We supply purification equipment to synthetic chemistry laboratories. We need a benchtop automated flash chromatography system that blends solvents, runs a packed column, watches the outflow and collects the fractions unattended.

1. Volume is 800 a year. Parts and assembly should cost no more than €6,000 each.
2. Flow is up to 300 mL/min without a pause, at up to 21 bar, with protection at 25 bar. Any two of four solvents are blended, within 2 % of the set share.
3. Columns are 100 to 350 mm long with Luer ends (ISO 80369-7). They are changed with one hand lifting at most 70 N. The column's connections may not close faster than 30 mm/s.
4. Samples enter from a Luer syringe or a solid-load cartridge. Column and cartridge can be blown dry without replumbing.
5. UV absorbance is measured on the outflow.
6. Two of our racks stand side by side. Each holds 5 × 14 tubes at 20.5 mm pitch, 170 mm high over the tubes, on a foot plate 104 mm wide and 6 mm thick.
7. Bench space is 500 mm wide and 600 mm deep with all hoses, and 750 mm high without bottles. Mass is at most 32 kg.
8. Four 4-litre bottles, 200 N in all, stand on top.
9. It survives 50 N down on the free end of anything reaching over the racks; 50 N sideways and 100 N down at the column's upper connection; 100 N down at its lower one; and 50 N on the screen.
10. The screen is our 12-inch touch monitor, VESA 75.
11. Solvents are flammable. Vapour leaves by the laboratory's 50.8 mm duct hose, and a vapour alarm is needed. Spills are caught and led to a waste can by hose.
12. Mains is 100 to 240 V through a C14 inlet. IEC 61010-1 applies: moving parts within reach press with less than 150 N.

The designer's answer:

**Where everything can stand**

The racks set the plan. Two of them need a tube field of 193 × 267 mm, and 500 × 600 mm of bench must also hold the column, the pumps and the hoses. I first consider moving the racks under a fixed outlet. In depth alone that takes about 290 mm of rack plus 267 mm of travel, 557 mm of the 600 before any hose, and it shakes open tubes. So the racks stand still and an arm crosses over them with 200 × 276 mm of travel. A second X rail at the front would steady the arm but lie across the opening just above the tubes, in the way of the user's hands, so the arm is a cantilever from one rail at the back.

The racks take a bay 264 mm wide. To its left is a 90 mm service bay with the column in front and the pumps behind. The screen, computer and bottles go above the arm. The case comes out 356 mm wide, 430 mm deep and 660 mm high.

**300 mL/min from two cylinders**

Blending at high pressure without a pause needs two cylinders for each solvent, four in all. A pump module takes 98 mm of the bay's depth, so two more would need 196 mm, and only about 140 mm is left between the tower and the first pump. They would also add two motors and two ball screws, against the cost aim. I use two single-cylinder pumps that take turns. Both draw from one manifold, whose four selector valves change over at set piston positions while a pump fills. A 5 mL static mixer evens out the result.

The bore is 12.7 mm and the stroke 40 mm, which is 127 mm² × 40 mm = 5.07 mL. At 40 mm/s that gives 304 mL/min. Delivery lasts 1.0 s and refilling at 50 mm/s takes 0.8 s, so 0.2 s remains for the change-over.

At 21 bar the piston needs 2.1 × 127 = 266 N. Through a 10 mm lead and a 2:1 belt that is 266 × 0.010 / 2π / 2 = 0.21 N m at the motor, before friction. The NEMA 23 stepper holds 0.9 N m at standstill and gives less at the 480 rpm of full flow. I rate the drive at 500 N, which would make 39 bar, so a relief valve set to 25 bar and good for 500 mL/min is essential.

The piston's foot floats in the crosshead, and a filled PTFE bush guides its head, so the screw's runout doesn't load the seal. Leakage past the seal is caught above a rod seal and piped to the drain.

**Holding a column with Luer ends**

Pressure tries to part the tapers: 14.5 mm² × 2.1 MPa = 30 N, and 36 N at the relief setting. The slide weighs about 10 N, so weight alone fails. An ordinary coil spring would change its force over 330 mm of travel. A constant-force spring of three strips, 0.35 × 22 mm, adds 47 N everywhere, which makes 57 N. That outweighs the pressure, and the hand lifts it plus the tapers' grip.

Let go, the slide would snap shut, so a one-way rotary damper runs on a rack. It sees 57 N × 12 mm = 0.68 N m against a rating of 0.7 N m at 20 rpm. With a 24 mm pinion that is 25 mm/s.

The slide's 2 mm stainless blade passes a slot in the tower. A 50 N side knock acts about 47 mm from the blade's 31 mm high neck: 2,350 N mm / 20.7 mm³ = 114 MPa, which 304 sheet carries.

**One valve for every path**

Loading, running, priming and drying need seven connections. Seven on/off valves at 25 bar would cost more and add dead volume. One rotary valve with six ports and two grooves makes them all. It rides on the slide, close behind the column. Three disc springs press a filled PTFE rotor on a ground 316 stator with 1,110 N. Drag is 0.15 × 1,110 N × 9.2 mm = 1.5 N m, and the gearmotor gives 3.2 N m.

**The arm**

At 40 mm per turn, the X motor's 0.4 N m can pull 63 N and the Y motor's 0.14 N m 22 N. The arm weighs about 1 kg, so 2 m/s² takes 2 N plus friction. Larger motors would only bring the belts nearer the 150 N limit. Both axes run open loop from optical home switches.

50 N on the nose twists the X bar with 50 × 0.37 = 18.5 N m. At the left end two 4 mm dowels, 22 mm apart, lead it into the 2 mm inner wall. If they took it all, that is 840 N each, or about 124 MPa on the 1.7 mm inside their chamfers. One dowel has a reamed hole and the other a slot along their line, so their spacing needn't be exact. At the right end the bar depends on M4 screws in a 1.5 mm shelf, with about 730 N on one screw. If the shelf took it all, 18,500 N mm / 96 mm³ = 193 MPa even over its full 256 mm, which is the yield of 5052-H32. The shelf needs a brace before that end is tested.

**Detector**

A deuterium lamp, flow cell and miniature spectrometer stand in line. Flash fractions are concentrated, so the light path is only 0.1 mm, set by screwing in one of two quartz rods. Most of the flow passes round them. A 0.7 bar regulator downstream keeps bubbles out of the cell.

**Making 800 a year**

The case is laser-cut and folded sheet: DC01 steel for most of the outside, and 5052 aluminium for the left cover and most of the inner structure. A moulded case would need large tools for panels that are nearly flat. I keep moulding, in PP, for the three trays that must hold liquid without seams, and for the column's foot, the bumper and the arm cap. These have drafted walls, and gates on a rear, lower or covered edge. Pump plates, crossheads and the arm's root are milled 6061. Metal in the solvent's path is 316, mostly turned or milled. The cylinders are honed after their heads are welded, because welding would distort a finished bore. Linear rails, belts, ball screws, motors, check valves, sensors and the computer are bought; the motor and control boards are our own.

**Lines, assembly and service**

Pressure lines have 1.6 mm bore, and suction lines 2.4 mm. The slide's lines run in a cable chain with a 27 mm bend, the arm's in a rolling loop of 21 mm, and the nozzle's tube in one of 19 mm. Tubes are conductive, and earth studs bond the base, bay wall and rear panel.

The inner wall is riveted to the base first, then come the column slide, tower, bay wall and collector. Each pump is built and leak-tested on the bench and goes in from the left. The left cover is the last panel to go on, so removing it opens pumps, boards and detector. The inlet and outlet check valves have M10 and M12 threads, so they can't be swapped.

**Check against the brief**

- Cost: not costed; parts and assembly must be priced at 800 a year against the €6,000. Two pumps, one valve and folded sheet serve it.
- Flow: 304 mL/min by calculation at 40 mm/s, with no loss in the check valves counted; that and a change-over without a pause are to be tested. Pressure: 266 N needed of 500 N, but not shown at speed. The motor's torque curve on 24 V must give 0.21 N m plus friction at 480 rpm. Relief at 25 bar.
- Blend within 2 %: to be tested. At full speed 2 % of the whole stroke is 0.8 mm, or 16 ms of valve timing. Taken of the share itself, a 10 % share leaves 1.6 ms; the buyer must say which is meant. Suction with volatile solvents also needs a test.
- Columns: met, about 77 to 395 mm including room to insert them. Lift: 57 N, or 62 N with a spring 10 % strong, but friction and the tapers' grip come on top and must be measured; over 70 N, the spring must be weaker. Whether the tapers seal at 21 bar is to be tested. Closing is 25 mm/s by the damper's rating; its tolerance is to be tested. The upper spike has no locking collar and, like the lower socket, relies on the spring. At 21 bar a lift of 57 − 30 = 27 N parts it and sprays solvent. A collar would only make the lower taper part instead, so the slide needs a stepless lock against rising, which the lifting hand releases; room for it is still to be found.
- Sample loading: met, the valve's six positions make every connection. Drying with 1.5 bar of air: to be tested.
- UV measurement: provided; response to be tested.
- Racks: they fit, 104 mm plates in 105 mm between the rails, with the outlet 25 mm above the tubes. Alignment front to back is missed: the travel has under 5 mm to spare at each end, and nothing stops the racks in the right place. The rails need a stop at the back and a catch at the front that lets the racks slide in, both placed from a measured rack.
- Space: met with hoses stowed, about 446 × 515 × 660 mm. In use the duct hose has 145 mm behind its spigot to bend in, which is to be tried. Mass: met on an estimate of 27.7 kg, to be weighed.
- Bottles: to be tested at 200 N. The tray's ribs stand on a pan that lies on the inner wall.
- Knocks: all to be tested, the arm's once its shelf is braced. The upper connection's blade holds sideways, but its rail sits on a 2 mm wall. Under the lower connection the foot plate sees at most 100 N × 26 mm / 28.9 mm³ = 90 MPa, but its two standoffs need the plastic foot's support.
- Screen: met, VESA 75.
- Vapour: duct spigot, sensor and loudspeaker fitted; extraction and alarm to be tested. The circuit boards stand bare in the pump bay, with no splash wall, a risk I took for access and cost. Solvent sprayed on them can catch fire, so the control and motor boards need a closed metal cover, and the lamp's igniter board another. The first has little room in front of the pump, which must be checked, and the heat inside both must be measured. The injection valve's DC gearmotor has brushes that can spark below the valve's fittings, so it must give way to a brushless one.
- Spills: missed in two places. Bottle, rack and arm trays drain by hose, but the flat plate under the column has no rim or drain, so a spill there can reach the bench. A leaking fitting in the service bay has no drained tray under it either. Both places need a rimmed tray with a drain, and the pumps, which reach down to the base, must be raised to let theirs in; the fall of each hose to the waste can is to be worked out.
- Mains inlet and range: met, a C14 inlet and a 100 to 240 V supply. Moving parts: met, 63 N at most. IEC 61010-1 as a whole: missed, as a lift under pressure can spray solvent and the boards stand bare to it; to be tested once the slide's lock, the boards' covers and the brushless motor are in. There is no emergency stop; the rear breaker cuts everything.

**What comes next**

The model that follows doesn't have these changes yet.

1. Draw those against spray, fire and spills. They hold up release.
2. Fix where the racks stand. This holds up release too, as fractions could miss their tubes.
3. Brace the shelf under the X bar, also before release.

design.py (build123d, millimetres) builds the pieces and their assembly, and ends with product, the parts list, where each made piece names the folder of its shop programs. Its other words: bodies: what moves as one, the first standing still; joins: how the copies of a body hold; joints: a tree, each at 0 in the pose drawn; stops: copies that meet at the end of a range; couples: gears, screws, belts and cables; springs: their two ends; cables: drawn only; order: each copy with the way it comes from, and how far; show: about six seconds of the product at work; carries: the load of its use; yearly: how many are made in a year; spec: the ratings, loads, sizes and flows of such a product; drives: what moves each axis; tools: tool points with their payload. Part 1 of 5:

FILE: design.py
"""Automated flash chromatography system: two syringe pumps, a sprung column slide with injection valve, a UV detector and an XY fraction collector."""

import math
from collections import defaultdict
from functools import cache, partial

from build123d import *


# ---- Case: x from the left cover, y from the bumper's face, z from the bench
WIDTH, DEPTH, HEIGHT = 356, 430, 660
SHEET, HEAVY, WALL, DRAFT = 1.5, 2, 3, 1  # panels, loaded brackets, mouldings, draft in degrees
LOCK_WASHERS = {3: (3.2, 6, 0.4), 4: (4.3, 8, 0.5), 6: (6.4, 11, 0.7)}  # DIN 6798, serrated: bore, outside and height
EDGE_R = 10  # outside radius of the tower's corners and the covers' lower edges
UNDERSIDE = 10
BASE_Z = UNDERSIDE + SHEET
FLOOR = BASE_Z + SHEET
TOP = 615  # underside of the top tray
PANEL_TOP = TOP - 0.3
REAR = DEPTH - SHEET  # inside of the rear panels
RIGHT = WIDTH - SHEET  # inside of the right side
BAY_X, BAY_Y = 90, 352  # left and rear wall of the rack bay
BAY_MID = (BAY_X + WIDTH) / 2
LINER_X = BAY_X - SHEET
WALL_X = 80  # working face of the inner wall
FRONT_Y, TOWER_Y, TOWER_LEG = 14, 80, 112
SILL_Z, HEAD_Z, SHELF_Z, STEP_Z = 100, 366, 293, 423
CEILING_Z = HEAD_Z + SHEET
SLOT_X, SLOT_Z = (40, 50), (122, 500)
FEET = [(36, 140), (36, 410), (305, 45), (305, 410)]
BUTTON = (50, 72)
HANDLE, HANDLE_CUT = (268, 337), (86, 30)
TOWER_BUSH = (104, 593)
LEAN, DISPLAY_SIZE, DISPLAY_BOSS = 7, (306, 26, 208), 3
DISPLAY = Pos(BAY_MID, 67, 506) * Rot(-LEAN, 0, 0)
SCREEN, VESA = (278, 176), 75

# ---- Rear panels
EXHAUST_X, EXHAUST_Z = 88, (172, 427)
SPIGOT, SPIGOT_D, SPIGOT_L = (231, 371), 50.8, 25
FAN, FAN_HOLES, FAN_DEPTH = (46, 454), 50, 25
BREAKER, BREAKER_CUT, INLET, INLET_CUT = (322, 136), (24, 32), (322, 52), (20.5, 28)
POSTS = [(338, 513), (34, 513)]
CLIPS = [(320, 400), (110, 400)]
REAR_BUSHES, PROBE_BUSH = [(24, 374), (28, 308)], (15, 257)
PORT_X, PORT_Z = (162, 328), (427, 465)
COMPUTER = Pos(245, REAR - 51 + 1, 433)
VIDEO_X, USB_STACKS_X, NETWORK_X = 25.5, (-1, -19), -52  # along the computer's rear edge
TOP_DRAIN, LOW_DRAIN, HOSE_Z = (24, 400), (192, 328), 20
DRAIN_HOLE, DRAIN_SPIGOT, HOSE_D = (LOW_DRAIN[0], 30), 7, 8  # for hose of 6 bore
DRAIN_SLOT_X, ELBOW_DROP = 17, 15
ELBOW = Pos(*TOP_DRAIN, TOP) * Rot(0, 0, 13)  # its barb points at the slot in the rear panel
PIPE_THREAD, PIPE_CORE = 9.73, 8.8  # G1/8 and R1/8

# ---- Ways through the inner wall (y, z)
HARNESS_HOLE, SUPPLY_HOLE, BASE_HOLE, HEAD_HOLE, ARM_HOLE = (406, 430), (372, 275), (195, 70), (140, 560), (356, 405)
WEEP_HOLE = (399, 140)
BUSHED_HOLES, BUSH_D = [HARNESS_HOLE, SUPPLY_HOLE, BASE_HOLE, ARM_HOLE, WEEP_HOLE], 22

# ---- Trays
TRAY_FRONT, TRAY_STEP = 55, (72, 77)
TRAY_RIM, TRAY_FLOOR, TRAY_LIP, TRAY_NOSE, TRAY_SLOPE = 18, 630, 642, 647, 55
TRAY_BOSSES = [(x, y) for x in (50, 306) for y in (150, 380)]
USB_X, USB_Z = 312, 619
BUMPER_X, BUMPER_Z, BUMPER_DIP = (87, 359), (8, 105), 99
BUMPER_BOSSES = [(x, z) for x in (110, 326) for z in (32, 80)]
RACK_X, RACK_Y, RACK_Z = (90.5, 343.5), (16, 351.5), (93, 101)
RAILS_X, RAIL_Y, RAIL_H = (109, 220, 331), (30, 330), 16
READERS = [(164, 180), (276, 180)]
BEARERS_Y, BEARER_TOP, FRONT_LEDGE = (110, 314), 32, 14
RAIL_PEGS = (20, 280)
COLUMN = (41, 36)
FOOT_TOP, FOOT_SCREWS = 34, [(24, 62), (62, 62)]
FOOT_BUSH = (COLUMN[0], FOOT_TOP - SHEET - 7)

# ---- Collector
X_TRAVEL, Y_RANGE = 200, (-256, 20)
X_RAIL_Y, X_BAR = 372, (30, 10)
BAR_SCREWS, BAR_DOWELS = (-4.5, 4.5), (-11, 11)  # in the bar's left end
X_RAIL_Z = SHELF_Z + X_BAR[1]
ARM_X, ARM_Z = 120, X_RAIL_Z + 13
ARM = Pos(ARM_X, X_RAIL_Y, ARM_Z)  # middle of the X block's top
ARM_HALF, ARM_COVER_Z, ARM_COVER_END = 27, (-20, 37.5), -22
BEAM_HALF, BEAM_Z, BEAM_Y = 25, (12, 30), (-358, 48)
WEB_Z = BEAM_Z[1] - HEAVY
CAP = Pos(0, -X_RAIL_Y + 3, ARM_COVER_Z[0]) * Rot(-LEAN, 0, 0)  # back of the cap's face, lower edge
PULLEY_R, BELT, BELT_W = 6.1, 1.3, 6  # GT2, 20 teeth
CLAMP_GAP, CLAMP_SCREWS = 1, (-6.5, 6.5)  # the shims leave the belt squeezed by 0.3
FEED_PER_TURN = 40
X_BELT_Y, X_BELT_Z, X_MOTOR_X, X_IDLER_X, X_MOTOR_Z = 401, 307, 38, 343, 324
Y_BELT_X, Y_BELT_Z, Y_MOTOR_Y, Y_IDLER_Y = 4, 10.5, 6, -344
Y_RAIL_X, Y_RAIL_Y = -12, (-334, -19)
CARRIAGE = ARM * Pos(0, -56, WEB_Z - 10)  # under the Y block's middle
NOZZLE_Y, NOZZLE_SHELF = -24, -30
DIVERTER_Y, WINDOW_Y = 35, -150
ROOT_SCREWS, ROOT_DOWELS = [(-1, 18), (9, 18)], [(17.5, 18), (-9.5, 18)]
TUBE_CLIP, LOOM_CLIP = (3.2, 0.8, 6, 8), (10, 1.5, 10, 12)  # bore, band, width, and from the screw to the bore
LANE_X, BIGHT_Y, TROUGH_X = 21, -187, 16.5  # the nozzle's tube rolls in this lane, over the cover's inturned edge
RISER_Y, POST_Y, LOOM_CLIPS_X, POST_CLIP_X = 347.5, 18, (110, 208), -12
LOOM_Z = ARM_HOLE[1]
DRIP_X, DRIP_Y, DRIP_TOP, DRIP_WALL, DRIP_SEAT = (97, 337.5), (389, REAR - 0.2), SHELF_Z + 9, 2, SHELF_Z + 6.5
DRIP_DRAIN, DRIP_SCREW = (105, WEEP_HOLE[0]), (320, 420)
WEEP_JOINT, WEEP_TAILS = Pos(*DRIP_DRAIN, WEEP_HOLE[1]), (-5, 0, 5)
X_SWITCH, Y_SWITCH, LEAD_CLIP_Y = (136, 419), (12.1, -330), -255  # the clip holds the Y switch's lead clear of web and flag

# ---- Column slide and injection valve
SLIDE_TRAVEL, SLIDE_RAIL_Y, SLIDE_RAIL_Z, SLIDE_Z = 330, 113, (119.5, 494.5), 142
SLIDE = Pos(WALL_X - 13, SLIDE_RAIL_Y, SLIDE_Z)  # middle of the block's face
MOUNT = Pos(*COLUMN, SLIDE_Z - 0.5)
MOUNT_HALF = (6, 14.5)
BLADE_X = COLUMN[0] + MOUNT_HALF[0] - (WALL_X - 13)
VALVE_AT = (-30, 12, 30)
VALVE = SLIDE * Pos(*VALVE_AT)
VALVE_D, VALVE_H, VALVE_FACE, STATOR_TOP, PORT_R, TIE_R = 48, 49, 44, 56, 10, 20.5
VALVE_BORE, SPRING_SEAT, DISC_HIGH, DISCS, THRUST_HIGH = 28.2, 19, 1.2, 3, 9
THRUST_Z = SPRING_SEAT + DISCS * DISC_HIGH
FLANGE_Z = THRUST_Z + THRUST_HIGH
SHAFT_CORD, SHAFT_GROOVE, WEEP_Z = 2, (24.9, FLANGE_Z + 1.2, FLANGE_Z + 3.9), 41
PILOT_D, PILOT_CONE, STATOR_GROOVE, STATOR_PIN, PIN_DEPTH = 30, (36, 38.5), (27.6, 45.3, 47.3), (19.5, 0), 4
HUB_D, HUB_Z, HUB_FLAT, DISC_HUB, SOCKET_D, SOCKET_Z = 11, (2, 9), 5, 18, 6, 22  # the valve shaft's lower end
KEY, KEY_LENGTH, KEY_Z, KEYSEAT, KEYWAY, RUN_OUT_Z = 2, 14, 10, 1.8, (2.04, 4), 20  # DIN 6885, sliding; seat and way from the axis
ROTOR_PIN_R, ROTOR_PIN_ANGLES, ROTOR_Z = 7.5, (60, 195, 285), 39  # unevenly spaced: the rotor fits one way
ROTOR_ARC, ROTOR_CHORD = (120, 180), 60  # degrees, in the run position
DRUM_D, COIL_D, TAPE_W, STRIP, STRIPS, TAPE_EYE = 48, 55, 22, 0.35, 3, -28
TAPE_T = STRIPS * STRIP
DRUM, DRUM_BACK, DRUM_SHOULDER = (SLIDE.position.X - HEAVY - TAPE_T - COIL_D / 2, 106.5, 57), TAPE_W / 2 + 0.5, 25
BRACKET_Y, BRACKET_FOOT = DRUM[1] + DRUM_BACK + 1, 101
DAMPER_AT, DAMPER_D, DAMPER_SPAN = (21, -36), 32, 42
DAMPER_EARS = [(0, s * DAMPER_SPAN / 2) for s in (-1, 1)]
PINION_TEETH, RACK_TEETH, RACK_SIDE = 24, 114, 9  # module 1
RACK_HOLES = [(3.7, 20 + 106 * k) for k in range(4)]
MOUNT_PORTS = [(0, -4.5), (0, 4.5)]  # to the column, from the sample port
CHAIN_Y, CHAIN_FIXED_Z, CHAIN_X = 163, 372, (18, 72)
CHAIN_LANES = [*[(x, 1.5 + 3.3 * k) for x in (-2.5, 1.5) for k in (-1, 0, 1)], (-4.3, -4.8)]

# ---- Pumps: origin on the screw's axis, on the base
PUMP_X, PUMP_Y = 45, (244, 342)
PUMPS = [Pos(PUMP_X, y, FLOOR) for y in PUMP_Y]
BORE, ROD, STROKE, LEAD = 12.7, 12, 40, 10
PUMP_HALF, PUMP_FRONT, PUMP_BACK, PUMP_TOP = 29.5, -20, 75, 184
MOTOR_Y, PUMP_BELT_Z, SMALL_R, LARGE_R = 46, 12.5, 7.25, 14.9  # HTD 3M, 16 and 32 teeth
PLATE_Z, MOTOR_Z, BEARING_Z = (22, 38), 32, 24
NUT_Z, CROSSHEAD_Z = 44, (52, 66, 123)
ROLLER, FLAG = (-8, 60), (8, 120)
FOOT_D, FOOT_HIGH, FOOT_PLAY, PISTON_NECK, FLOAT, SPIGOT_FIT, GUIDE_HIGH = 10, 3, 0.15, 6, 0.5, 7.9, 6
CHECK_THREADS = {"Inlet check valve": 10, "Outlet check valve": 12}  # so that neither fits the other's port
SEAL_Z, CYLINDER_Z, BORE_END, RISER_D, CHECK = 184, (175, 247), 232, 6, (36, 240)
HEAD = Rot(0, 0, 45)  # the check body stands toward the service opening
HEX, HEX_CORNERS, HEX_CHAMFER, LINK_D, LINK_BORE, LINK_SOCKET = 20, 23.1, 1, 6, 3, 6.1
TOP_PLATE_Z, TOP_PLATE_BACK, ROD_SEAL, LEAK_Z = 167, 40, (19, 4), 173

# ---- Fluid parts, detector and boards; behind the left cover
PORT_THREAD, PORT_DEPTH, TUBE = 6.35, 8, 3.2  # 1/4-28 UNF, flat bottom, for 1/8 inch tube
MANIFOLD = Pos(42, REAR, 212)
SELECTORS_X, SELECTOR_Y, MANIFOLD_HALF, MANIFOLD_TOP = (-25.5, -8.5, 8.5, 25.5), -24.5, 37.5, 18
SENSOR_BLOCK, SENSOR_PITCH = Pos(69, 309, 231), 26
MIXING_TEE, WASTE_TEE, AIR_TEE = (40, 326, 346), (REAR_BUSHES[0][0], 355, REAR_BUSHES[0][1]), (207, 150, FLOOR + 40)
INLET_TEE = (19.5, 318.5, 205)
RELIEF_HIGH, AIR_CHECK_HIGH = 38, 22
BODY_CLIP, CLIP_SLIT, MIXER_LENGTH, REGULATOR_LENGTH = (16, 1.5, 12, 17), 1, 66, 40
MIXER_CLIP, REGULATOR_CLIP = (241, 305), (292, 419)  # their screws in the inner wall (y, z)
LIGHT_PATH, ROD_GLAND, LOCK_NUT = 0.1, (4.4, 1.9), 4
BEAM_X, BEAM_HEIGHT = 56, 462  # the detector's optical axis
LAMP, CELL, SPECTROMETER = (Pos(BEAM_X, y, BEAM_HEIGHT) for y in (362, 288, 238))
LAMP_FACE = -16
LAMP_COVER_Y, LAMP_COVER_Z = (216, 400), (552, 590)
MAST_Y, MAST_Z = 195, (168, 588)
BOARD_SIZE, BOARD_T, BOARD_X, BOARD_Z, BOARD_GAP = (175, 60), 1.6, 44.5, 312, 14
MAST_HOLE = (BOARD_X, 425)  # bushed, for the lines to the cable chain
BOARD_HOLES = [(x, y) for x in (-82, 0, 82) for y in (-25, 25) if x or y > 0]
MOTOR_PLUGS = {"pump a": (-66, -23), "pump b": (-38, -23), "x": (-10, -23), "y": (18, -23), "valve": (42, -23), "supply": (66, -23), "link": (20, 23), "control": (62, 23)}
CONTROL_PLUGS = {"selectors": (-58, -24), "pressure": (-38, -24), "slide": (-20, -24), "x home": (-4, -24), "arm": (14, -24), "link": (44, -24), "supply": (70, -21),
                 "computer": (81.5, -12), "lamp": (81.5, 1), "fan": (81.5, 12), "pumps": (-81.5, -9.5), "base": (-81.5, 11.5)}
CONTROL_Y = MAST_Y + 6
MOTOR_BOARD_Y = CONTROL_Y + BOARD_T + BOARD_GAP
SUPPLY, SUPPLY_SCREWS = Pos(224, 407, SHELF_Z - SHEET), [(-75, 0), (75, 0)]
AIR_PUMP, LEVEL_BOARD, SPEAKER = (150, 180), (255, 180), (220, 137)
LEVEL_PORTS, LEVEL_FEED = [(13 * k, 0) for k in range(-2, 3)], (20, -15)
EARTH, BASE_EARTH, WALL_EARTH, REAR_EARTH = (285, 385), (235, 390), (285, 60), (294, 110)
LUG_TURNS = (-50, 0, 50)  # on the bonding stud in the base
FILTERS, FILTER_TOP, GUARD_LENGTH = [(40, 470), (68, 456), (96, 474), (131, 470)], 35, 24
WYE, WASTE_END = Pos(240, 472, 512) * Rot(0, 25, 0), Pos(297, 455, 132) * Rot(0, 200, 0)

# ---------------------------------------------------------------- features

AXIS = {"X": Vector(1, 0, 0), "Y": Vector(0, 1, 0), "Z": Vector(0, 0, 1)}
ADD, CUT, KEEP = Mode.ADD, Mode.SUBTRACT, Mode.INTERSECT
HERE = Location()


def point(axis, across, along):
    """A point from its two coordinates across an axis (y z, x z or x y) and the one along it."""
    u, v = across
    return Vector({"X": (along, u, v), "Y": (u, along, v), "Z": (u, v, along)}[axis])


def facing(way, across, along, turn=0):
    """A place whose z points that way, such as "-Y"."""
    axis = way[1]
    side = AXIS["Y" if axis == "X" else "X"]
    return Plane(point(axis, across, along), x_dir=side, z_dir=AXIS[axis] * int(way[0] + "1")).location * Rot(0, 0, turn)


def square(a, b=None, about=(0, 0)):
    return [(about[0] + i * a / 2, about[1] + j * (b or a) / 2) for i, j in ((-1, -1), (1, -1), (1, 1), (-1, 1))]


def ring(radius, count, start=0):
    return [(radius * math.cos(a), radius * math.sin(a)) for a in (math.radians(start + 360 * k / count) for k in range(count))]


def rounded(points, radius):
    return [(*p, radius) for p in points]


def start_plane(axis, span, at):
    base = {"X": Plane.YZ, "Y": Plane.XZ, "Z": Plane.XY}[axis]
    return Plane(at * Plane(AXIS[axis] * span[axis == "Y"], x_dir=base.x_dir, z_dir=base.z_dir).location)


def outline_sketch(plane, outline):
    """A polygon; a third number rounds that corner."""
    with BuildSketch(plane) as sketch:
        Polygon(*[p[:2] for p in outline], align=None)
        for radius in sorted({p[2] for p in outline if len(p) > 2 and p[2]}):
            corners = [Vector(p[:2]) for p in outline if p[2:] == (radius,)]
            fillet([v for v in sketch.vertices() if any((Vector(v) - c).length < 1e-5 for c in corners)], radius)
    return sketch.sketch


def prism(axis, outline, span, mode=ADD, at=HERE):
    plane = start_plane(axis, span, at)
    extrude(outline_sketch(plane, outline), span[1] - span[0], dir=plane.z_dir, mode=mode)


def block(x, y, z, mode=ADD, radius=0):
    prism("Z", rounded([(x[0], y[0]), (x[1], y[0]), (x[1], y[1]), (x[0], y[1])], radius), z, mode)


def rounds(axis, d, points, span, mode=ADD, slot=0, turn=0, bore=0):
    """Round rods or holes; with slot, drawn out by that length; with bore, tubes."""
    plane = start_plane(axis, span, HERE)
    with BuildSketch(plane) as sketch:
        with Locations(*points):
            SlotCenterToCenter(slot, d, rotation=turn) if slot else Circle(d / 2)
            if bore:
                Circle(bore / 2, mode=CUT)
    extrude(sketch.sketch, span[1] - span[0], dir=plane.z_dir, mode=mode)


def hexagon(flats, span, mode=ADD):
    prism("Z", ring(flats / math.sqrt(3), 6), span, mode)


def turned(profile, mode=ADD):
    """A section of (diameter, z) points, turned about z."""
    revolve(outline_sketch(Plane.XZ, [(d / 2, z) for d, z in profile]), Axis.Z, mode=mode)


def folded(axis, path, span, thickness=SHEET, radius=None, at=HERE):
    """Bent sheet: path is one face, and the metal lies to its left (negative thickness: to its right)."""
    t, inner = abs(thickness), radius or abs(thickness)
    points = [Vector(p) for p in path]
    ways = [(b - a).normalized() for a, b in zip(points, points[1:])]
    sides = [Vector(-w.Y, w.X) * thickness for w in ways]
    near, far = [path[0]], [tuple(points[0] + sides[0])[:2]]
    for p, a, b, m, n in zip(points[1:], ways, ways[1:], sides, sides[1:]):
        outer = a.cross(b).Z * thickness > 0
        near.append((p.X, p.Y, inner + t * outer))
        far.append((*tuple(p + (m + n) / (1 + a.dot(b)))[:2], inner + t * (not outer)))
    prism(axis, [*near, path[-1], tuple(points[-1] + sides[-1])[:2], *far[::-1]], span, at=at)


def drafted(outline, plane, height, angle, mode=ADD):
    """An extrusion that narrows by the draft angle as it leaves the plane."""
    extrude(outline_sketch(plane, outline), height, dir=plane.z_dir, taper=angle, mode=mode)


def bosses(way, seat, points, d, height, mode=ADD):
    """Drafted pins that stand on seat and point that way."""
    with Locations(*[facing(way, p, seat) for p in points]):
        Cone(d / 2 + height * math.tan(math.radians(DRAFT)), d / 2, height, align=(Align.CENTER, Align.CENTER, Align.MIN), mode=mode)


def holes(piece):
    """The holes and dowel slots that the table of fixings gives this piece."""
    sizes, back = defaultdict(list), PLACES[piece][0].inverse()
    for place, *size in HOLES[piece]:
        sizes[tuple(size)].append(back * place)
    for (d, top, bottom), places in sizes.items():
        with Locations(*[place * Pos(0, 0, (top + bottom) / 2) for place in places]):
            Cylinder(d / 2, top - bottom, mode=CUT)
    for place, d in SLOTS[piece]:
        with BuildSketch(Plane(back * place)) as slot:
            SlotCenterToCenter(DOWEL_SLOT, d)
        extrude(slot.sketch, -HEAVY, mode=CUT)


def countersinks(piece, label):
    """Seats for a row of ISO 10642 M3 heads."""
    back = PLACES[piece][0].inverse()
    with Locations(*[back * place for _, place in FIXINGS[label, 0]]):
        Cone(1.5, SUNK_D / 2, SUNK_D / 2 - 1.5, align=(Align.CENTER, Align.CENTER, Align.MAX), mode=CUT)


# ---------------------------------------------------------------- where the pieces stand


def in_pumps(place=HERE):
    return [pump * place for pump in PUMPS]


def on_board_mast(y):
    return Plane((BOARD_X, y, BOARD_Z), x_dir=(0, 0, 1), z_dir=(0, 1, 0)).location


ROTOR_PINS = [ring(ROTOR_PIN_R, 1, angle)[0] for angle in ROTOR_PIN_ANGLES]
DAMPER = SLIDE * facing("-X", DAMPER_AT, -HEAVY)
DAMPER_RACK = Pos(WALL_X, SLIDE_RAIL_Y + DAMPER_AT[0] + PINION_TEETH / 2, SLIDE_Z + DAMPER_AT[1] - 4 * math.pi)  # foot of the pitch line
X_MOTOR = facing("-Z", (X_MOTOR_X, X_BELT_Y), X_MOTOR_Z)
Y_MOTOR = ARM * facing("-Z", (Y_BELT_X, Y_MOTOR_Y), BEAM_Z[1])
PUMP_MOTOR = facing("-Z", (0, MOTOR_Y), MOTOR_Z)
X_IDLER, Y_IDLER = Pos(X_IDLER_X, X_BELT_Y, X_BELT_Z), ARM * Pos(Y_BELT_X, Y_IDLER_Y, Y_BELT_Z)
X_BLOCK, SLIDE_BLOCK = ARM, SLIDE * facing("-X", (0, 0), 0, 90)
Y_BLOCK = CARRIAGE * facing("-Z", (Y_RAIL_X, 0), 0, 90)
X_RAIL_X = (86, 351)
INLET_CHECK, OUTLET_CHECK = (HEAD * Pos(0, *CHECK) * facing(way, (0, 0), z) for way, z in (("-Z", -17), ("+Z", 17)))
WINDOWS = [CELL * facing(way, (0, 0), y) for way, y in (("-Y", -12), ("+Y", 12))]
TRANSDUCERS = [SENSOR_BLOCK * Pos(0, s * SENSOR_PITCH / 2, 16) for s in (-1, 1)]
HOME_SWITCHES = [facing("+Z", X_SWITCH, DRIP_SEAT), ARM * facing("-Z", Y_SWITCH, WEB_Z, 90), *in_pumps(facing("+X", FLAG, -PUMP_HALF, 90))]
INDEX_SWITCH = VALVE * facing("+X", (0, 8.5), -23)
BODY_CLIPS = [facing("-X", MIXER_CLIP, WALL_X), facing("-X", REGULATOR_CLIP, WALL_X, 90)]
MIXER, REGULATOR = (clip * Pos(BODY_CLIP[3], 0, BODY_CLIP[0] / 2 + BODY_CLIP[1]) * Rot(90, 0, 0) for clip in BODY_CLIPS)  # the flow goes along z
EARTH_STUDS = [(facing("+Z", EARTH, BASE_Z), [0]), (facing("+Y", WALL_EARTH, BAY_Y, 180), [0]), (facing("-Y", REAR_EARTH, DEPTH, -90), [0]), (facing("+Z", BASE_EARTH, BASE_Z), LUG_TURNS)]
POST_SEATS = [facing("-Y", p, REAR - t) for p, t in zip(POSTS, (SHEET, 0))]
CAPS = [(166, 502, 195), (100, 476, 146), (124, 474, 192), (205, 476, 253)]

PLACES = defaultdict(list, {
    **{name: [HERE] for name in ("Base pan", "Inner wall", "Tower", "Bay wall", "Ceiling", "Right side", "Left cover", "Rear panel", "Exhaust panel", "Option blank", "Lower cover", "Computer drawer", "Top pan",
                                 "Top tray", "Bumper", "Rack tray", "Foot tray", "Foot plate", "Board mast", "Lamp cover", "Motor bracket", "Spring bracket", "Drip tray")},  # the case's pieces share the machine's origin
    "Head front": [DISPLAY], "Display case": [DISPLAY], "Display glass": [DISPLAY], "Display gasket": [DISPLAY],
    "Exhaust spigot": [facing("+Y", SPIGOT, DEPTH)], "Spigot flange": [facing("+Y", SPIGOT, DEPTH)],
    "Tray bearer": [Pos(0, y, FLOOR) for y in BEARERS_Y],
    "Rack rail": [Pos(x, RAIL_Y[0], RACK_Z[0] + WALL) for x in RAILS_X],
    "RFID reader": [facing("-Z", p, RACK_Z[0] - 7) for p in READERS],
    "Foot": [facing("-Z", p, BASE_Z) for p in FEET],
    "Handle": [facing("-X", HANDLE, 0)], "Standby button": [facing("+X", BUTTON, WIDTH)], "Breaker": [facing("+Y", BREAKER, DEPTH)], "Breaker rocker": [facing("+Y", BREAKER, DEPTH)],
    "Mains inlet": [facing("+Y", INLET, REAR)], "Fan": [facing("+Y", FAN, DEPTH)], "Fan guard": [facing("+Y", FAN, DEPTH + FAN_DEPTH)],
    "Hose clip": [facing("+Y", p, DEPTH, turn) for p, turn in zip(CLIPS, (135, 45))],
    "Grommet": [*[facing("+Y", p, DEPTH) for p in REAR_BUSHES], facing("-X", TOWER_BUSH, SHEET), facing("+Y", FOOT_BUSH, TOWER_Y + SHEET)],
    "Hose grommet": [facing("+Y", DRAIN_HOLE, BAY_Y + SHEET), facing("+Y", PROBE_BUSH, DEPTH)],
    "Drain elbow": [ELBOW], "Drain tee": [Pos(DRAIN_HOLE[0], 378, DRAIN_HOLE[1]) * Rot(0, -90, 0) * Rot(0, 0, 90)], "Drain wye": [WYE], "Weep joint": [WEEP_JOINT], "Waste nut": [WASTE_END],
    "Hose clamp": [ELBOW * facing("+Y", (0, -ELBOW_DROP), 9), facing("-Z", LOW_DRAIN, RACK_Z[0] - 5), facing("-Z", DRIP_DRAIN, SHELF_Z - 5)],
    "Harness bush": [*[facing("-X", p, WALL_X) for p in BUSHED_HOLES], facing("-Y", MAST_HOLE, MAST_Y)],
    "Lock washer M6": POST_SEATS, "Bonding bolt": [seat * Pos(0, 0, LOCK_WASHERS[6][2]) for seat in POST_SEATS], "Bonding nut": [facing("+Y", p, DEPTH) for p in POSTS],
    "Earth stud": [stud for stud, _ in EARTH_STUDS], "Earth lug": [stud * Pos(0, 0, SHEET + k) * Rot(0, 0, turn) for stud, turns in EARTH_STUDS for k, turn in enumerate(turns)],
    **{name: [stud * Pos(0, 0, SHEET + len(turns) + high) for stud, turns in EARTH_STUDS] for name, high in (("Earth washer", 0), ("Earth nut", 0.5))},
    "Computer board": [COMPUTER], "Computer ports": [COMPUTER], "Video socket": [COMPUTER], "Computer sink": [COMPUTER],
    "USB socket": [Pos(USB_X, TRAY_FRONT, USB_Z)], "Speaker": [Pos(*SPEAKER, CEILING_Z + SHEET)], "Power supply": [SUPPLY],
    "Air pump": [Pos(*AIR_PUMP, FLOOR)], "Level sensor board": [Pos(*LEVEL_BOARD, BASE_Z + 6)], "Vapour sensor": [facing("-X", (195, 36), WALL_X + HEAVY - 6)],
    "X bar": [Pos(0, X_RAIL_Y, SHELF_Z)], "X rail": [Pos(X_RAIL_X[0], X_RAIL_Y, X_RAIL_Z)], "X block": [X_BLOCK],
    "X motor": [X_MOTOR], "X rotor": [X_MOTOR], "X belt": [Pos(X_MOTOR_X, X_BELT_Y, X_BELT_Z)], "X clamp": [ARM],
    "Belt pulley": [Pos(X_MOTOR_X, X_BELT_Y, X_BELT_Z), ARM * Pos(Y_BELT_X, Y_MOTOR_Y, Y_BELT_Z)], "Idler": [X_IDLER, Y_IDLER], "Idler sleeve": [X_IDLER, Y_IDLER],
    "Arm root": [ARM], "Arm beam": [ARM], "Arm cover": [ARM], "Loom post": [ARM], "Arm cap": [ARM * CAP], "Diverter valve": [ARM * Pos(0, DIVERTER_Y, BEAM_Z[1])],
    "Y rail": [ARM * facing("-Z", (Y_RAIL_X, Y_RAIL_Y[1]), WEB_Z, 90)], "Y block": [Y_BLOCK], "Y motor": [Y_MOTOR], "Y rotor": [Y_MOTOR],
    "Y belt": [ARM * Pos(Y_BELT_X, Y_IDLER_Y, Y_BELT_Z) * Rot(0, 0, 90)], "Y carriage": [CARRIAGE], "Y clamp": [CARRIAGE],
    "Drop former": [CARRIAGE * Pos(0, NOZZLE_Y, NOZZLE_SHELF + SHEET)], "Drop nozzle": [CARRIAGE * Pos(0, NOZZLE_Y, NOZZLE_SHELF + SHEET)],
    "Optical switch": [*HOME_SWITCHES, INDEX_SWITCH],
    "Tube clip": [ARM * Pos(LANE_X - TUBE_CLIP[3], WINDOW_Y + 22, BEAM_Z[1]), CARRIAGE * facing("+X", (0, -23), LANE_X - TUBE_CLIP[0] / 2 - TUBE_CLIP[1], -90),
                  ARM * facing("-Z", (Y_SWITCH[0] - TUBE_CLIP[3], LEAD_CLIP_Y), WEB_Z)],
    "Loom clip": [*[facing("+Y", (x, LOOM_Z - LOOM_CLIP[3]), RISER_Y, -90) for x in LOOM_CLIPS_X], ARM * facing("+Y", (POST_CLIP_X, LOOM_Z - ARM_Z - LOOM_CLIP[3]), POST_Y, -90)],
    "Slide rail": [Plane((WALL_X, SLIDE_RAIL_Y, SLIDE_RAIL_Z[0]), x_dir=(0, 0, 1), z_dir=(-1, 0, 0)).location], "Slide block": [SLIDE_BLOCK], "Slide carriage": [SLIDE],
    "Mount block": [MOUNT], "Luer port": [MOUNT * Pos(0, 0, MOUNT_HALF[1])], "Luer plug": [MOUNT * Pos(0, 0, MOUNT_HALF[1])], "Luer spike": [MOUNT * facing("-Z", (0, 0), -MOUNT_HALF[1])],
    "Lower fitting": [Pos(*COLUMN, FOOT_TOP - SHEET)], "Fitting nut": [Pos(*COLUMN, FOOT_TOP)],
    "Spring drum": [facing("-Y", DRUM[::2], DRUM[1])], "Spring coil": [facing("-Y", DRUM[::2], DRUM[1])], "Spring tape": [Pos(*DRUM) * Pos(COIL_D / 2 + (k + 0.5) * STRIP, 0, 0) for k in range(STRIPS)],
    "Drum washer": [facing("-Y", DRUM[::2], BRACKET_Y)], "Damper": [DAMPER], "Damper pinion": [DAMPER], "Damper rack": [DAMPER_RACK],
    "Chain anchor": [Pos(CHAIN_X[1], CHAIN_Y, CHAIN_FIXED_Z)], "Chain end": [Pos(CHAIN_X[0], CHAIN_Y, SLIDE_Z - 24)],
    **{name: [VALVE] for name in ("Valve body", "Valve shaft", "Valve rotor", "Valve stator", "Index disc")},
    "Disc spring": [VALVE * Pos(0, 0, SPRING_SEAT + (k + k % 2) * DISC_HIGH) * Rot(180 * (k % 2), 0, 0) for k in range(DISCS)],
    "Shaft O-ring": [VALVE * Pos(0, 0, sum(SHAFT_GROOVE[1:]) / 2)], "Stator O-ring": [VALVE * Pos(0, 0, sum(STATOR_GROOVE[1:]) / 2)], "Stator pin": [VALVE * Pos(*STATOR_PIN, VALVE_H - PIN_DEPTH)],
    "Weep nipple": [VALVE * facing("+Y", (0, WEEP_Z), VALVE_D / 2), *in_pumps(facing("+Y", (0, LEAK_Z), TOP_PLATE_BACK))], "Air check valve": [VALVE * Pos(PORT_R, 0, STATOR_TOP)],
    "Valve motor": [VALVE * Pos(0, 0, -HEAVY)], "Valve motor shaft": [VALVE], "Valve motor key": [VALVE],
    "Valve bearing outer": [VALVE * Pos(0, 0, THRUST_Z)], "Valve bearing inner": [VALVE * Pos(0, 0, THRUST_Z + THRUST_HIGH / 2)],
    "Rotor pin": [VALVE * Pos(*p, ROTOR_Z - 3.3) for p in ROTOR_PINS],
    **{name: in_pumps() for name in ("Pump housing", "Pump side", "Bearing plate", "Bearing retainer", "Cylinder plate", "Crosshead", "Piston keeper", "Piston", "Ball screw", "Ball nut")},
    "Cylinder": in_pumps(HEAD), "Link tube": in_pumps(HEAD), "Rod seal": in_pumps(Pos(0, 0, TOP_PLATE_Z)),
    "Pump motor": in_pumps(PUMP_MOTOR), "Pump rotor": in_pumps(PUMP_MOTOR), "Pump encoder": in_pumps(PUMP_MOTOR),
    "Large pulley": in_pumps(Pos(0, 0, PUMP_BELT_Z)), "Small pulley": in_pumps(Pos(0, MOTOR_Y, PUMP_BELT_Z)), "Pump belt": in_pumps(Pos(0, 0, PUMP_BELT_Z)),
    **{name: [pump * Pos(0, 0, BEARING_Z + dz) for pump in PUMPS for dz in (0, 7)] for name in ("Screw bearing outer", "Screw bearing inner")},
    "Shim": in_pumps(Pos(0, 0, BEARING_Z - 1)), "Screw nut": in_pumps(Pos(0, 0, BEARING_Z - 5)), "Cylinder nut": in_pumps(Pos(0, 0, PUMP_TOP)),
    "Guide bush": in_pumps(Pos(0, 0, SEAL_Z - GUIDE_HIGH)), "Piston seal": in_pumps(Pos(0, 0, SEAL_Z)), "Seal washer": in_pumps(Pos(0, 0, SEAL_Z + 5)), "Flag pin": in_pumps(facing("-X", FLAG, -8.5)),
    "Check body": in_pumps(HEAD * Pos(0, *CHECK)), "Inlet check valve": in_pumps(INLET_CHECK), "Outlet check valve": in_pumps(OUTLET_CHECK),
    "Manifold": [MANIFOLD], "Selector valve": [MANIFOLD * Pos(x, SELECTOR_Y, MANIFOLD_TOP) for x in SELECTORS_X],
    "Sensor block": [SENSOR_BLOCK], "Transducer": TRANSDUCERS, "Transducer plug": TRANSDUCERS, "Relief valve": [SENSOR_BLOCK * facing("-Z", (0, 0), -12)],
    "O-ring": [place * Pos(0, 0, 0.6) for place in (*in_pumps(INLET_CHECK), *TRANSDUCERS)], "Outlet O-ring": in_pumps(OUTLET_CHECK * Pos(0, 0, 0.6)),
    "Port washer": [MOUNT * facing(way, (0, 0), s * (MOUNT_HALF[1] - PORT_DEPTH)) for way, s in (("+Z", 1), ("-Z", -1))],
    "Tee": [Pos(*MIXING_TEE), Pos(*WASTE_TEE), Pos(*AIR_TEE) * Rot(90, 0, 0) * Rot(0, 0, 90), Pos(*INLET_TEE) * Rot(0, -90, 0)],
    "Body clip": BODY_CLIPS, "Static mixer": [MIXER], "Back-pressure regulator": [REGULATOR],
    "Lamp housing": [LAMP], "Lamp": [LAMP * facing("-X", (0, 0), LAMP_FACE)], "Lamp cap": [LAMP * facing("-X", (0, 0), LAMP_FACE)],
    "Lamp window": [LAMP * facing("-Y", (0, 0), -50)],
    "Flow cell": [CELL], "Cell window": WINDOWS, "Window nut": WINDOWS, "Rod O-ring": [window * Pos(0, 0, -PORT_DEPTH - ROD_GLAND[1] / 2) for window in WINDOWS],
    "Spectrometer": [SPECTROMETER], "Spectrometer board": [SPECTROMETER], "Spectrometer bracket": [SPECTROMETER],
    "Lamp supply": [Pos(46, sum(LAMP_COVER_Y) / 2, LAMP_COVER_Z[0] + SHEET)], "Lamp board": [facing("-Z", (44, 322), LAMP_COVER_Z[0] + SHEET - 8)],
    "Control board": [on_board_mast(CONTROL_Y)], "Motor board": [on_board_mast(MOTOR_BOARD_Y)],
    "Inlet filter": [Pos(*p, 0) for p in FILTERS], "Kink guard": [MANIFOLD * facing("+Y", (x, 0), 9) for x in SELECTORS_X], "Bottle cap": [Pos(*p) * Rot(0, 90, 0) for p in CAPS],
})

# ---------------------------------------------------------------- fixings

STANDARD = {"Pan screw": "ISO7045", "Cap screw": "ISO4762", "Button screw": "ISO7380", "Sunk screw": "ISO10642", "Set screw": "ISO4026", "Tapping screw": "TAPPING", "Rivet": "RIVET", "Clinch nut": "CLINCH", "Standoff": "STANDOFF"}
CLEARANCE = {2.9: 3.2, 3: 3.4, 3.5: 3.9, 4: 4.5, 5: 5.5}
PITCH = {3: 0.5, 4: 0.7, 5: 0.8, 6: 1, PORT_THREAD: 0.907, PIPE_THREAD: 0.907, 10: 1, 12: 1, 16: 1}
CLINCH_HOLE, STANDOFF_D, SUNK_D = {3: 4.2, 4: 5.4, 5: 6.4}, {3: 4.2, 4: 7.1}, 6.8
SHANKS = {"Buffer": 3, "Slide buffer": 5, "Guide roller": 3, "Shoulder screw": 5, "Board spacer": 3}
DOWELS, DOWEL_SLOT = {"Dowel": (3, 6), "Bar dowel": (4, 8)}, 1
HOLES, SLOTS, THREADS, FIXINGS, WASHERS, PRESSED = (defaultdict(list) for _ in range(6))
CARRIER = {}


def copy_at(piece, place, carrier):
    PLACES[piece].append(place)
    name = f"{piece}-{len(PLACES[piece])}"
    CARRIER[name] = carrier
    return name, place


def thread(d, start, end, male=False, pitch=None):
    return {"male": male, "d": d, "pitch": pitch or PITCH[d], "from": list(start), "to": list(end)}


def tapped(piece, place, d, top, depth):
    local = PLACES[piece][0].inverse() * place
    HOLES[piece].append((place, d, top, top - depth))
    THREADS[piece].append(thread(d, *[[round(v, 3) for v in (local * Pos(0, 0, z)).position] for z in (top, top - depth)]))


def fix(label, fastener, way, seat, points, through, into, grip, hold="clinch", size=SHEET, on=(HERE,), locked=False):
    """A row of like fasteners whose heads face that way and bear at seat. They pass the pieces in through, over grip, and are held in into by a
    clinch nut (size: the sheet), a standoff (its length), a tapped hole, blind or through (its depth), a pilot hole, or their second head."""
    d = SHANKS.get(fastener) or float(fastener.split()[-1].lstrip("M").split("x")[0])
    for k, frame in enumerate(on):
        carrier = f"{into}-{min(k + 1, len(PLACES[into]))}"
        for place in (frame * facing(way, p, seat) for p in points):
            FIXINGS[label, k].append(copy_at(fastener, place * Pos(0, 0, LOCK_WASHERS[d][2]) if locked else place, carrier))
            if locked:
                WASHERS[label, k].append(copy_at(f"Lock washer M{d:g}", place, carrier))
            if hold == "clinch":
                PRESSED[carrier].append(copy_at(f"Clinch nut M{d:g}", place * Pos(0, 0, -grip - size) * Rot(180, 0, 0), carrier))
            elif hold == "standoff":
                PRESSED[carrier].append(copy_at(f"Standoff M{d:g}x{size}", place * Pos(0, 0, -grip - size), carrier))
            for piece in through:
                if k == 0 or len(PLACES[piece]) == 1:
                    HOLES[piece].append((place, d + 0.1 if hold == "rivet" else CLEARANCE[d], 0, -grip))
            if hold == "own" or k and len(PLACES[into]) > 1:
                continue
            if hold in ("blind", "through"):
                tapped(into, place, d, -grip, size)
            if hold != "through":
                HOLES[into].append((place, *{
                    "clinch": lambda: (CLINCH_HOLE[d], -grip, -grip - size),
                    "standoff": lambda: (STANDOFF_D[d], HEAVY - grip - size, -grip - size),
                    "blind": lambda: (d - PITCH[d], -grip, -grip - size - 2 * PITCH[d]),
                    "pilot": lambda: (round(0.8 * d, 1), -grip, -grip - size),
                    "rivet": lambda: (d + 0.1, 0, -grip)}[hold]()))


# A screw that clamps less than its diameter of metal stretches too little to stay tight. Where it holds a panel, a motor or a unit,
# a serrated washer lies under its head; on the painted panels its teeth also make the bond to earth
lock = partial(fix, locked=True)


def dowel(label, way, seat, points, through, into, on=(HERE,), pin="Dowel"):
    """A pair of dowels, flush with the sheet that they locate. The first passes it in a round hole; the second in a slot along
    their line, which takes up the scatter of their distance and bears the load across it."""
    d, length = DOWELS[pin]
    for k, frame in enumerate(on):
        first, second = (frame * facing(way, p, seat) for p in points)
        FIXINGS[label, k] += [copy_at(pin, place * Pos(0, 0, -length), f"{into}-{k + 1}") for place in (first, second)]
        if k == 0:
            for piece, place in ((through, first), (into, first), (into, second)):
                HOLES[piece].append((place, d, 0, -length - 1))
            SLOTS[through].append((second, d))


def plumb(label, piece, way, seat, points, on, fitting="Tube nut"):
    """Flat-bottomed 1/4-28 UNF ports, each with its nut."""
    for k, frame in enumerate(on):
        for place in (frame * facing(way, p, seat) for p in points):
            if fitting:
                FIXINGS[label, k].append(copy_at(fitting, place, f"{piece}-{k + 1}"))
            if k == 0:
                tapped(piece, place, PORT_THREAD, 0, PORT_DEPTH - 1.5)
                HOLES[piece].append((place, 5.45, 0, -PORT_DEPTH))


M3, M4, M4_SHORT, M4_LONG = "Pan screw M3x6", "Pan screw M4x8", "Pan screw M4x6", "Pan screw M4x10"

# Chassis
fix("feet", M4, "-Z", BASE_Z - 4, FEET, [], "Base pan", 4)
fix("inner wall", "Rivet 4x3.5", "+Z", FLOOR + HEAVY, [(97, y) for y in (130, 270, 400)], ["Inner wall"], "Base pan", 3.5, "rivet")
lock("tower foot", M4_SHORT, "-Z", BASE_Z, [(24, 92), (66, 92)], ["Base pan"], "Tower", SHEET)
lock("tower front", M4_SHORT, "-Y", TOWER_Y, [(69, 108), (69, 560)], ["Tower"], "Inner wall", SHEET, size=HEAVY)
fix("bay wall foot", "Rivet 4x3", "+Z", FLOOR + SHEET, [(x, 340) for x in (125, 225, 310)], ["Bay wall"], "Base pan", 3, "rivet")
lock("bay wall", M3, "+X", BAY_X, [(101, 60), (101, 253)], ["Bay wall"], "Tower", SHEET)
fix("ceiling left", "Rivet 4x3.5", "+X", WALL_X + 3.5, [(y, 381) for y in (186, 258, 330)], ["Ceiling"], "Inner wall", 3.5, "rivet")
fix("ceiling right", "Rivet 4x3", "-Z", HEAD_Z, [(344, y) for y in (100, 160, 240, 320)], ["Right side"], "Ceiling", 3, "rivet")
fix("right side", "Rivet 4x3", "-Z", UNDERSIDE, [(331, y) for y in (40, 130, 220, 310)], ["Right side"], "Base pan", 3, "rivet")
lock("option earth", M4_SHORT, "+X", WIDTH, [(399, 499)], [], "Right side", 0)
fix("head right", "Rivet 3x3", "-Y", DISPLAY_BOSS, [(120, z) for z in (-70, 10, 90)], ["Head front"], "Right side", 3, "rivet", on=[DISPLAY])
lock("head left", M4_SHORT, "+X", BAY_X, [(101, 440), (101, 590)], ["Head front"], "Tower", SHEET)
lock("display", M4, "+Y", DISPLAY_BOSS + SHEET, square(VESA), ["Head front"], "Display case", SHEET, "through", 8, on=[DISPLAY])  # VESA 75
lock("speaker", M3, "-Z", CEILING_Z, [(SPEAKER[0] + x, SPEAKER[1]) for x in (-26, 26)], ["Ceiling"], "Speaker", SHEET, "through", 5)
fix("bumper", "Tapping screw 3.5x9.5", "+Y", FRONT_Y + SHEET, BUMPER_BOSSES, ["Base pan"], "Bumper", SHEET, "pilot", 10)
fix("bearers", "Rivet 4x3", "+Z", SHEET, [(x, -11) for x in (130, 300)], ["Tray bearer"], "Base pan", 3, "rivet", on=PLACES["Tray bearer"])
fix("readers", "Tapping screw 2.9x9.5", "+Z", BOARD_T, [(-25, 0), (25, 0)], ["RFID reader"], "Rack tray", BOARD_T, "pilot", 8.5, on=PLACES["RFID reader"])
fix("foot tray", "Pan screw M3x10", "-Z", BASE_Z, FOOT_SCREWS, ["Base pan", "Foot tray"], "Foot plate", 4.5, "standoff", 18)
lock("air pump", M4, "+Z", FLOOR + 3, [(AIR_PUMP[0], AIR_PUMP[1] + y) for y in (-48, 48)], ["Air pump"], "Base pan", 3)
fix("level board", M3, "+Z", BASE_Z + 6 + BOARD_T, square(70, 40, LEVEL_BOARD), ["Level sensor board"], "Base pan", BOARD_T, "standoff", 6)
fix("vapour sensor", M3, "+Z", BOARD_T, [(-14, 0), (14, 0)], ["Vapour sensor"], "Inner wall", BOARD_T, "standoff", 6, on=PLACES["Vapour sensor"])
lock("supply", M4_SHORT, "+Z", SHEET, SUPPLY_SCREWS, ["Bay wall"], "Power supply", SHEET, "through", 6, on=[SUPPLY])
fix("drip tray", M3, "+Z", DRIP_SEAT, [DRIP_SCREW], [], "Bay wall", 0, "standoff", 8)
tapped("Top tray", facing("-Z", TOP_DRAIN, TOP), PIPE_THREAD, 0, 10)
fix("top tray", "Tapping screw 3.5x9.5", "-Z", TOP - SHEET, TRAY_BOSSES, ["Top pan"], "Top tray", SHEET, "pilot", 11)
fix("usb", "Tapping screw 2.9x9.5", "-Z", USB_Z - BOARD_T, [(USB_X + x, TRAY_FRONT + 28) for x in (-9, 9)], ["USB socket"], "Top tray", BOARD_T, "pilot", 8.5)
lock("pan right", M4, "+X", WIDTH, [(174, 605), (399, 605)], ["Right side"], "Top pan", SHEET)
lock("cover top", M4, "-X", 0, [(203, 605), (389, 605)], ["Left cover"], "Top pan", SHEET)
lock("cover front", M4, "-X", 0, [(101, z) for z in (102, 290, 485)], ["Left cover"], "Tower", SHEET)
lock("cover rear", M4, "-X", 0, [(418, 251)], ["Left cover"], "Rear panel", SHEET)

# Back
lock("rear left", M4, "+Y", DEPTH, [(96, 436), (96, 163)], ["Rear panel"], "Inner wall", SHEET, size=HEAVY)
lock("rear right", M4, "+Y", DEPTH, [(335, 438), (345, 53)], ["Rear panel"], "Right side", SHEET)
lock("rear post", M4, "+Y", DEPTH, [(344, 161)], ["Rear panel", "Right side"], "Bay wall", 2 * SHEET)
lock("rear foot", M4, "+Y", DEPTH, [(30, 23)], ["Rear panel"], "Base pan", SHEET)
lock("exhaust left", M4, "+Y", DEPTH, [(96, 185), (96, 412)], ["Exhaust panel"], "Inner wall", SHEET, size=HEAVY)
lock("exhaust right", M4, "+Y", DEPTH, [(335, 412)], ["Exhaust panel"], "Right side", SHEET)
lock("exhaust post", M4, "+Y", DEPTH, [(344, 185)], ["Exhaust panel", "Right side"], "Bay wall", 2 * SHEET)
lock("option blank", M4, "+Y", DEPTH, [(107, 591), (107, 535), (330, 535)], ["Rear panel"], "Option blank", SHEET)
lock("lower cover", M4, "+Y", DEPTH + SHEET, [(296, 142), (87, 142), (87, 47)], ["Lower cover"], "Rear panel", SHEET)
lock("lower cover foot", M4, "+Y", DEPTH + SHEET, [(296, 23)], ["Lower cover", "Rear panel"], "Base pan", 2 * SHEET)
lock("drawer", M4, "+Y", DEPTH + SHEET, [(173, 458), (307, 458)], ["Computer drawer"], "Rear panel", SHEET)
fix("computer", M3, "+Z", BOARD_T, square(138, 82, (0, -6)), ["Computer board"], "Computer drawer", BOARD_T, "standoff", 6, on=[COMPUTER])
fix("fan", "Pan screw M4x35", "+Y", DEPTH + FAN_DEPTH + 1.6, square(FAN_HOLES, about=FAN), ["Fan guard", "Fan"], "Rear panel", FAN_DEPTH + 1.6)
fix("inlet", M3, "+Y", DEPTH, [(INLET[0], INLET[1] + z) for z in (-20, 20)], ["Rear panel"], "Mains inlet", SHEET, "through", 4)  # IEC 60320 C14
fix("clips", M4, "+Y", DEPTH + 3, CLIPS, [], "Exhaust panel", 3)

# Collector
X_RAIL_HOLES, Y_RAIL_HOLES, SLIDE_RAIL_HOLES = [7.5 + 25 * k for k in range(11)], [7.5 + 20 * k for k in range(16)], [12.5 + 25 * k for k in range(15)]
Y_RUN = Y_BELT_X + PULLEY_R  # inside of the belt's run that the carriage grips
X_RUN = X_BELT_Y - X_RAIL_Y - PULLEY_R - BELT
fix("x rail", "Cap screw M3x10", "+Z", 3.5, [(x, 0) for x in X_RAIL_HOLES], [], "X bar", 3.5, "through", X_BAR[1], on=PLACES["X rail"])
fix("x stops", "Buffer", "+Z", X_RAIL_Z, [(ARM_X + x, X_RAIL_Y + 10.5) for x in (-27.5, X_TRAVEL + 27.5)], [], "X bar", 0, "through", X_BAR[1])

fix("x bar", "Button screw M4x16", "+Z", X_RAIL_Z, [(x, X_RAIL_Y + 10.5) for x in (165, 250, 330)], ["X bar"], "Bay wall", X_BAR[1])
lock("x bar end", M4_LONG, "-X", WALL_X, [(X_RAIL_Y + y, SHELF_Z + X_BAR[1] / 2) for y in BAR_SCREWS], ["Inner wall"], "X bar", HEAVY, "blind", 9.5)
dowel("x bar dowels", "-X", WALL_X, [(X_RAIL_Y + y, SHELF_Z + X_BAR[1] / 2) for y in BAR_DOWELS], "Inner wall", "X bar", pin="Bar dowel")
fix("arm root", "Sunk screw M3x8", "+Z", 5, square(20), ["Arm root"], "X block", 5, "through", 3.5, on=[ARM])
lock("beam right", "Pan screw M3x8", "+X", BEAM_HALF, ROOT_SCREWS, ["Arm beam"], "Arm root", HEAVY, "through", 5, on=[ARM])
fix("beam left", "Pan screw M3x10", "-X", -BEAM_HALF - HEAVY, ROOT_SCREWS, ["Loom post", "Arm beam"], "Arm root", 2 * HEAVY, "through", 5, on=[ARM])
for way, x in (("-X", -BEAM_HALF), ("+X", BEAM_HALF)):  # 50 N on the arm's nose shears each dowel with 350 N
    dowel("beam dowels", way, x, ROOT_DOWELS, "Arm beam", "Arm root", [ARM])
fix("loom clips", M3, "+Z", LOOM_CLIP[1], [(0, 0)], [], "Ceiling", LOOM_CLIP[1], on=PLACES["Loom clip"][:2])
fix("post clip", M3, "+Z", LOOM_CLIP[1], [(0, 0)], [], "Loom post", LOOM_CLIP[1], size=HEAVY, on=PLACES["Loom clip"][2:])
fix("beam clip", "Pan screw M3x5", "+Z", TUBE_CLIP[1], [(0, 0)], [], "Arm beam", TUBE_CLIP[1], size=HEAVY, on=PLACES["Tube clip"][:1])
fix("carriage clip", M3, "+Z", TUBE_CLIP[1], [(0, 0)], [], "Y carriage", TUBE_CLIP[1], "standoff", 10, on=PLACES["Tube clip"][1:2])
fix("lead clip", "Pan screw M3x5", "+Z", TUBE_CLIP[1], [(0, 0)], [], "Arm beam", TUBE_CLIP[1], size=HEAVY, on=PLACES["Tube clip"][2:])
fix("x clamp", "Pan screw M3x10", "+Y", X_RUN + CLAMP_GAP + HEAVY, [(x, -2) for x in CLAMP_SCREWS], ["X clamp"], "Arm root", CLAMP_GAP + HEAVY, "through", X_RUN - 15.5, on=[ARM])
lock("motor bracket", M4, "-X", WALL_X - HEAVY, [(X_BELT_Y + y, 374) for y in (-13, 13)], ["Motor bracket"], "Inner wall", HEAVY, size=HEAVY)
lock("x motor", "Button screw M3x6", "+Z", HEAVY, square(31), [], "X motor", HEAVY, "through", 4.5, on=[X_MOTOR])  # NEMA 17
lock("y motor", M3, "+Z", HEAVY, square(26), [], "Y motor", HEAVY, "through", 4.5, on=[Y_MOTOR])  # NEMA 14
fix("pulleys", "Set screw M3x6", "+X", 8, [(0, 8)], [], "Belt pulley", 0, "through", 6, on=PLACES["Belt pulley"])
fix("x idler", "Button screw M4x20", "+Z", 5.5, [(0, 0)], [], "Bay wall", 11, "standoff", 10, on=[X_IDLER])
fix("y idler", "Button screw M4x20", "-Z", -5.5, [(0, 0)], [], "Arm beam", 11, "standoff", 14, on=[Y_IDLER])
SWITCH_EARS = [(-9.5, 0), (9.5, 0)]
fix("x switch", "Pan screw M3x8", "+Z", 3, SWITCH_EARS, [], "Bay wall", 3, "standoff", 8, on=HOME_SWITCHES[:1])
DRIP_POSTS = [DRIP_SCREW, *[(X_SWITCH[0] + x, X_SWITCH[1]) for x, _ in SWITCH_EARS]]
fix("y switch", "Pan screw M3x8", "+Z", 3, SWITCH_EARS, [], "Arm beam", 3, size=HEAVY, on=HOME_SWITCHES[1:2])
fix("y rail", "Cap screw M3x8", "+Z", 3, [(x, 0) for x in Y_RAIL_HOLES[::3]], [], "Arm beam", 3, size=HEAVY, on=PLACES["Y rail"])
fix("y stops", "Buffer", "-Z", WEB_Z, [(-3, -56 + y) for y in (Y_RANGE[0] - 19, Y_RANGE[1] + 19)], [], "Arm beam", 0, size=HEAVY, on=[ARM])
fix("y carriage", "Pan screw M3x4", "+Z", SHEET, square(10, 15), ["Y carriage"], "Y block", SHEET, "through", 3, on=[Y_BLOCK])
fix("y clamp", "Pan screw M3x8", "+X", Y_RUN + CLAMP_GAP + HEAVY, [(y, -15) for y in CLAMP_SCREWS], ["Y clamp"], "Y carriage", CLAMP_GAP + HEAVY, on=[CARRIAGE])
for label, carrier in (("x clamp", "Arm root-1"), ("y clamp", "Y carriage-1")):
    for _, place in FIXINGS[label, 0]:
        copy_at("Belt shim", place * Pos(0, 0, -HEAVY - CLAMP_GAP), carrier)
fix("drop former", "Pan screw M3x8", "-Z", -SHEET, [(0, -8)], [], "Drop former", SHEET, "through", 10, on=PLACES["Drop former"])
fix("diverter", M3, "-Z", WEB_Z, [(x, DIVERTER_Y) for x in (-8, 8)], ["Arm beam"], "Diverter valve", HEAVY, "through", 4.5, on=[ARM])
# A stub key reaches these under the ceiling; with the cap off, the cover then slides off forward
fix("arm cover", "Button screw M3x6", "+Z", ARM_COVER_Z[1], [(12, y) for y in (-290, -170, -50)], ["Arm cover"], "Arm beam", SHEET, "standoff", 8, on=[ARM])
CAP_BOSS, CAP_SCREWS = 7, [(-13, 34), (13, 34)]
fix("arm cap", "Tapping screw 2.9x9.5", "+Y", CAP_BOSS + HEAVY, CAP_SCREWS, ["Arm beam"], "Arm cap", HEAVY, "pilot", 8.2, on=[ARM * CAP])
plumb("former port", "Drop former", "+Y", 10, [(0, 5)], PLACES["Drop former"])

# Column slide
fix("slide rail", "Cap screw M3x8", "+Z", 3.5, [(x, 0) for x in SLIDE_RAIL_HOLES[::2]], [], "Inner wall", 3.5, size=HEAVY, on=PLACES["Slide rail"])
fix("slide stops", "Slide buffer", "-X", WALL_X, [(SLIDE_RAIL_Y - 9.5, SLIDE_Z + z) for z in (-30.7, SLIDE_TRAVEL + 30.7)], [], "Inner wall", 0, size=HEAVY)
lock("carriage", "Pan screw M3x5", "+Z", HEAVY, square(20), ["Slide carriage"], "Slide block", HEAVY, "through", 3.5, on=[SLIDE_BLOCK])
fix("mount", "Sunk screw M3x8", "+X", MOUNT_HALF[0] + HEAVY, [(9, -9.5), (9, 9.5)], ["Slide carriage"], "Mount block", HEAVY, "blind", 7, on=[MOUNT])
lock("spring bracket", M4_SHORT, "-Z", BASE_Z, [(x, BRACKET_FOOT + 7) for x in (28, 62)], ["Base pan"], "Spring bracket", SHEET, size=HEAVY)
fix("drum", "Shoulder screw", "-Y", DRUM[1] + DRUM_BACK, [DRUM[::2]], [], "Spring bracket", 1, size=HEAVY)
lock("tape", M3, "-X", -HEAVY - TAPE_T, [(DRUM[1] - SLIDE_RAIL_Y, TAPE_EYE)], [], "Slide carriage", TAPE_T, size=HEAVY, on=[SLIDE])
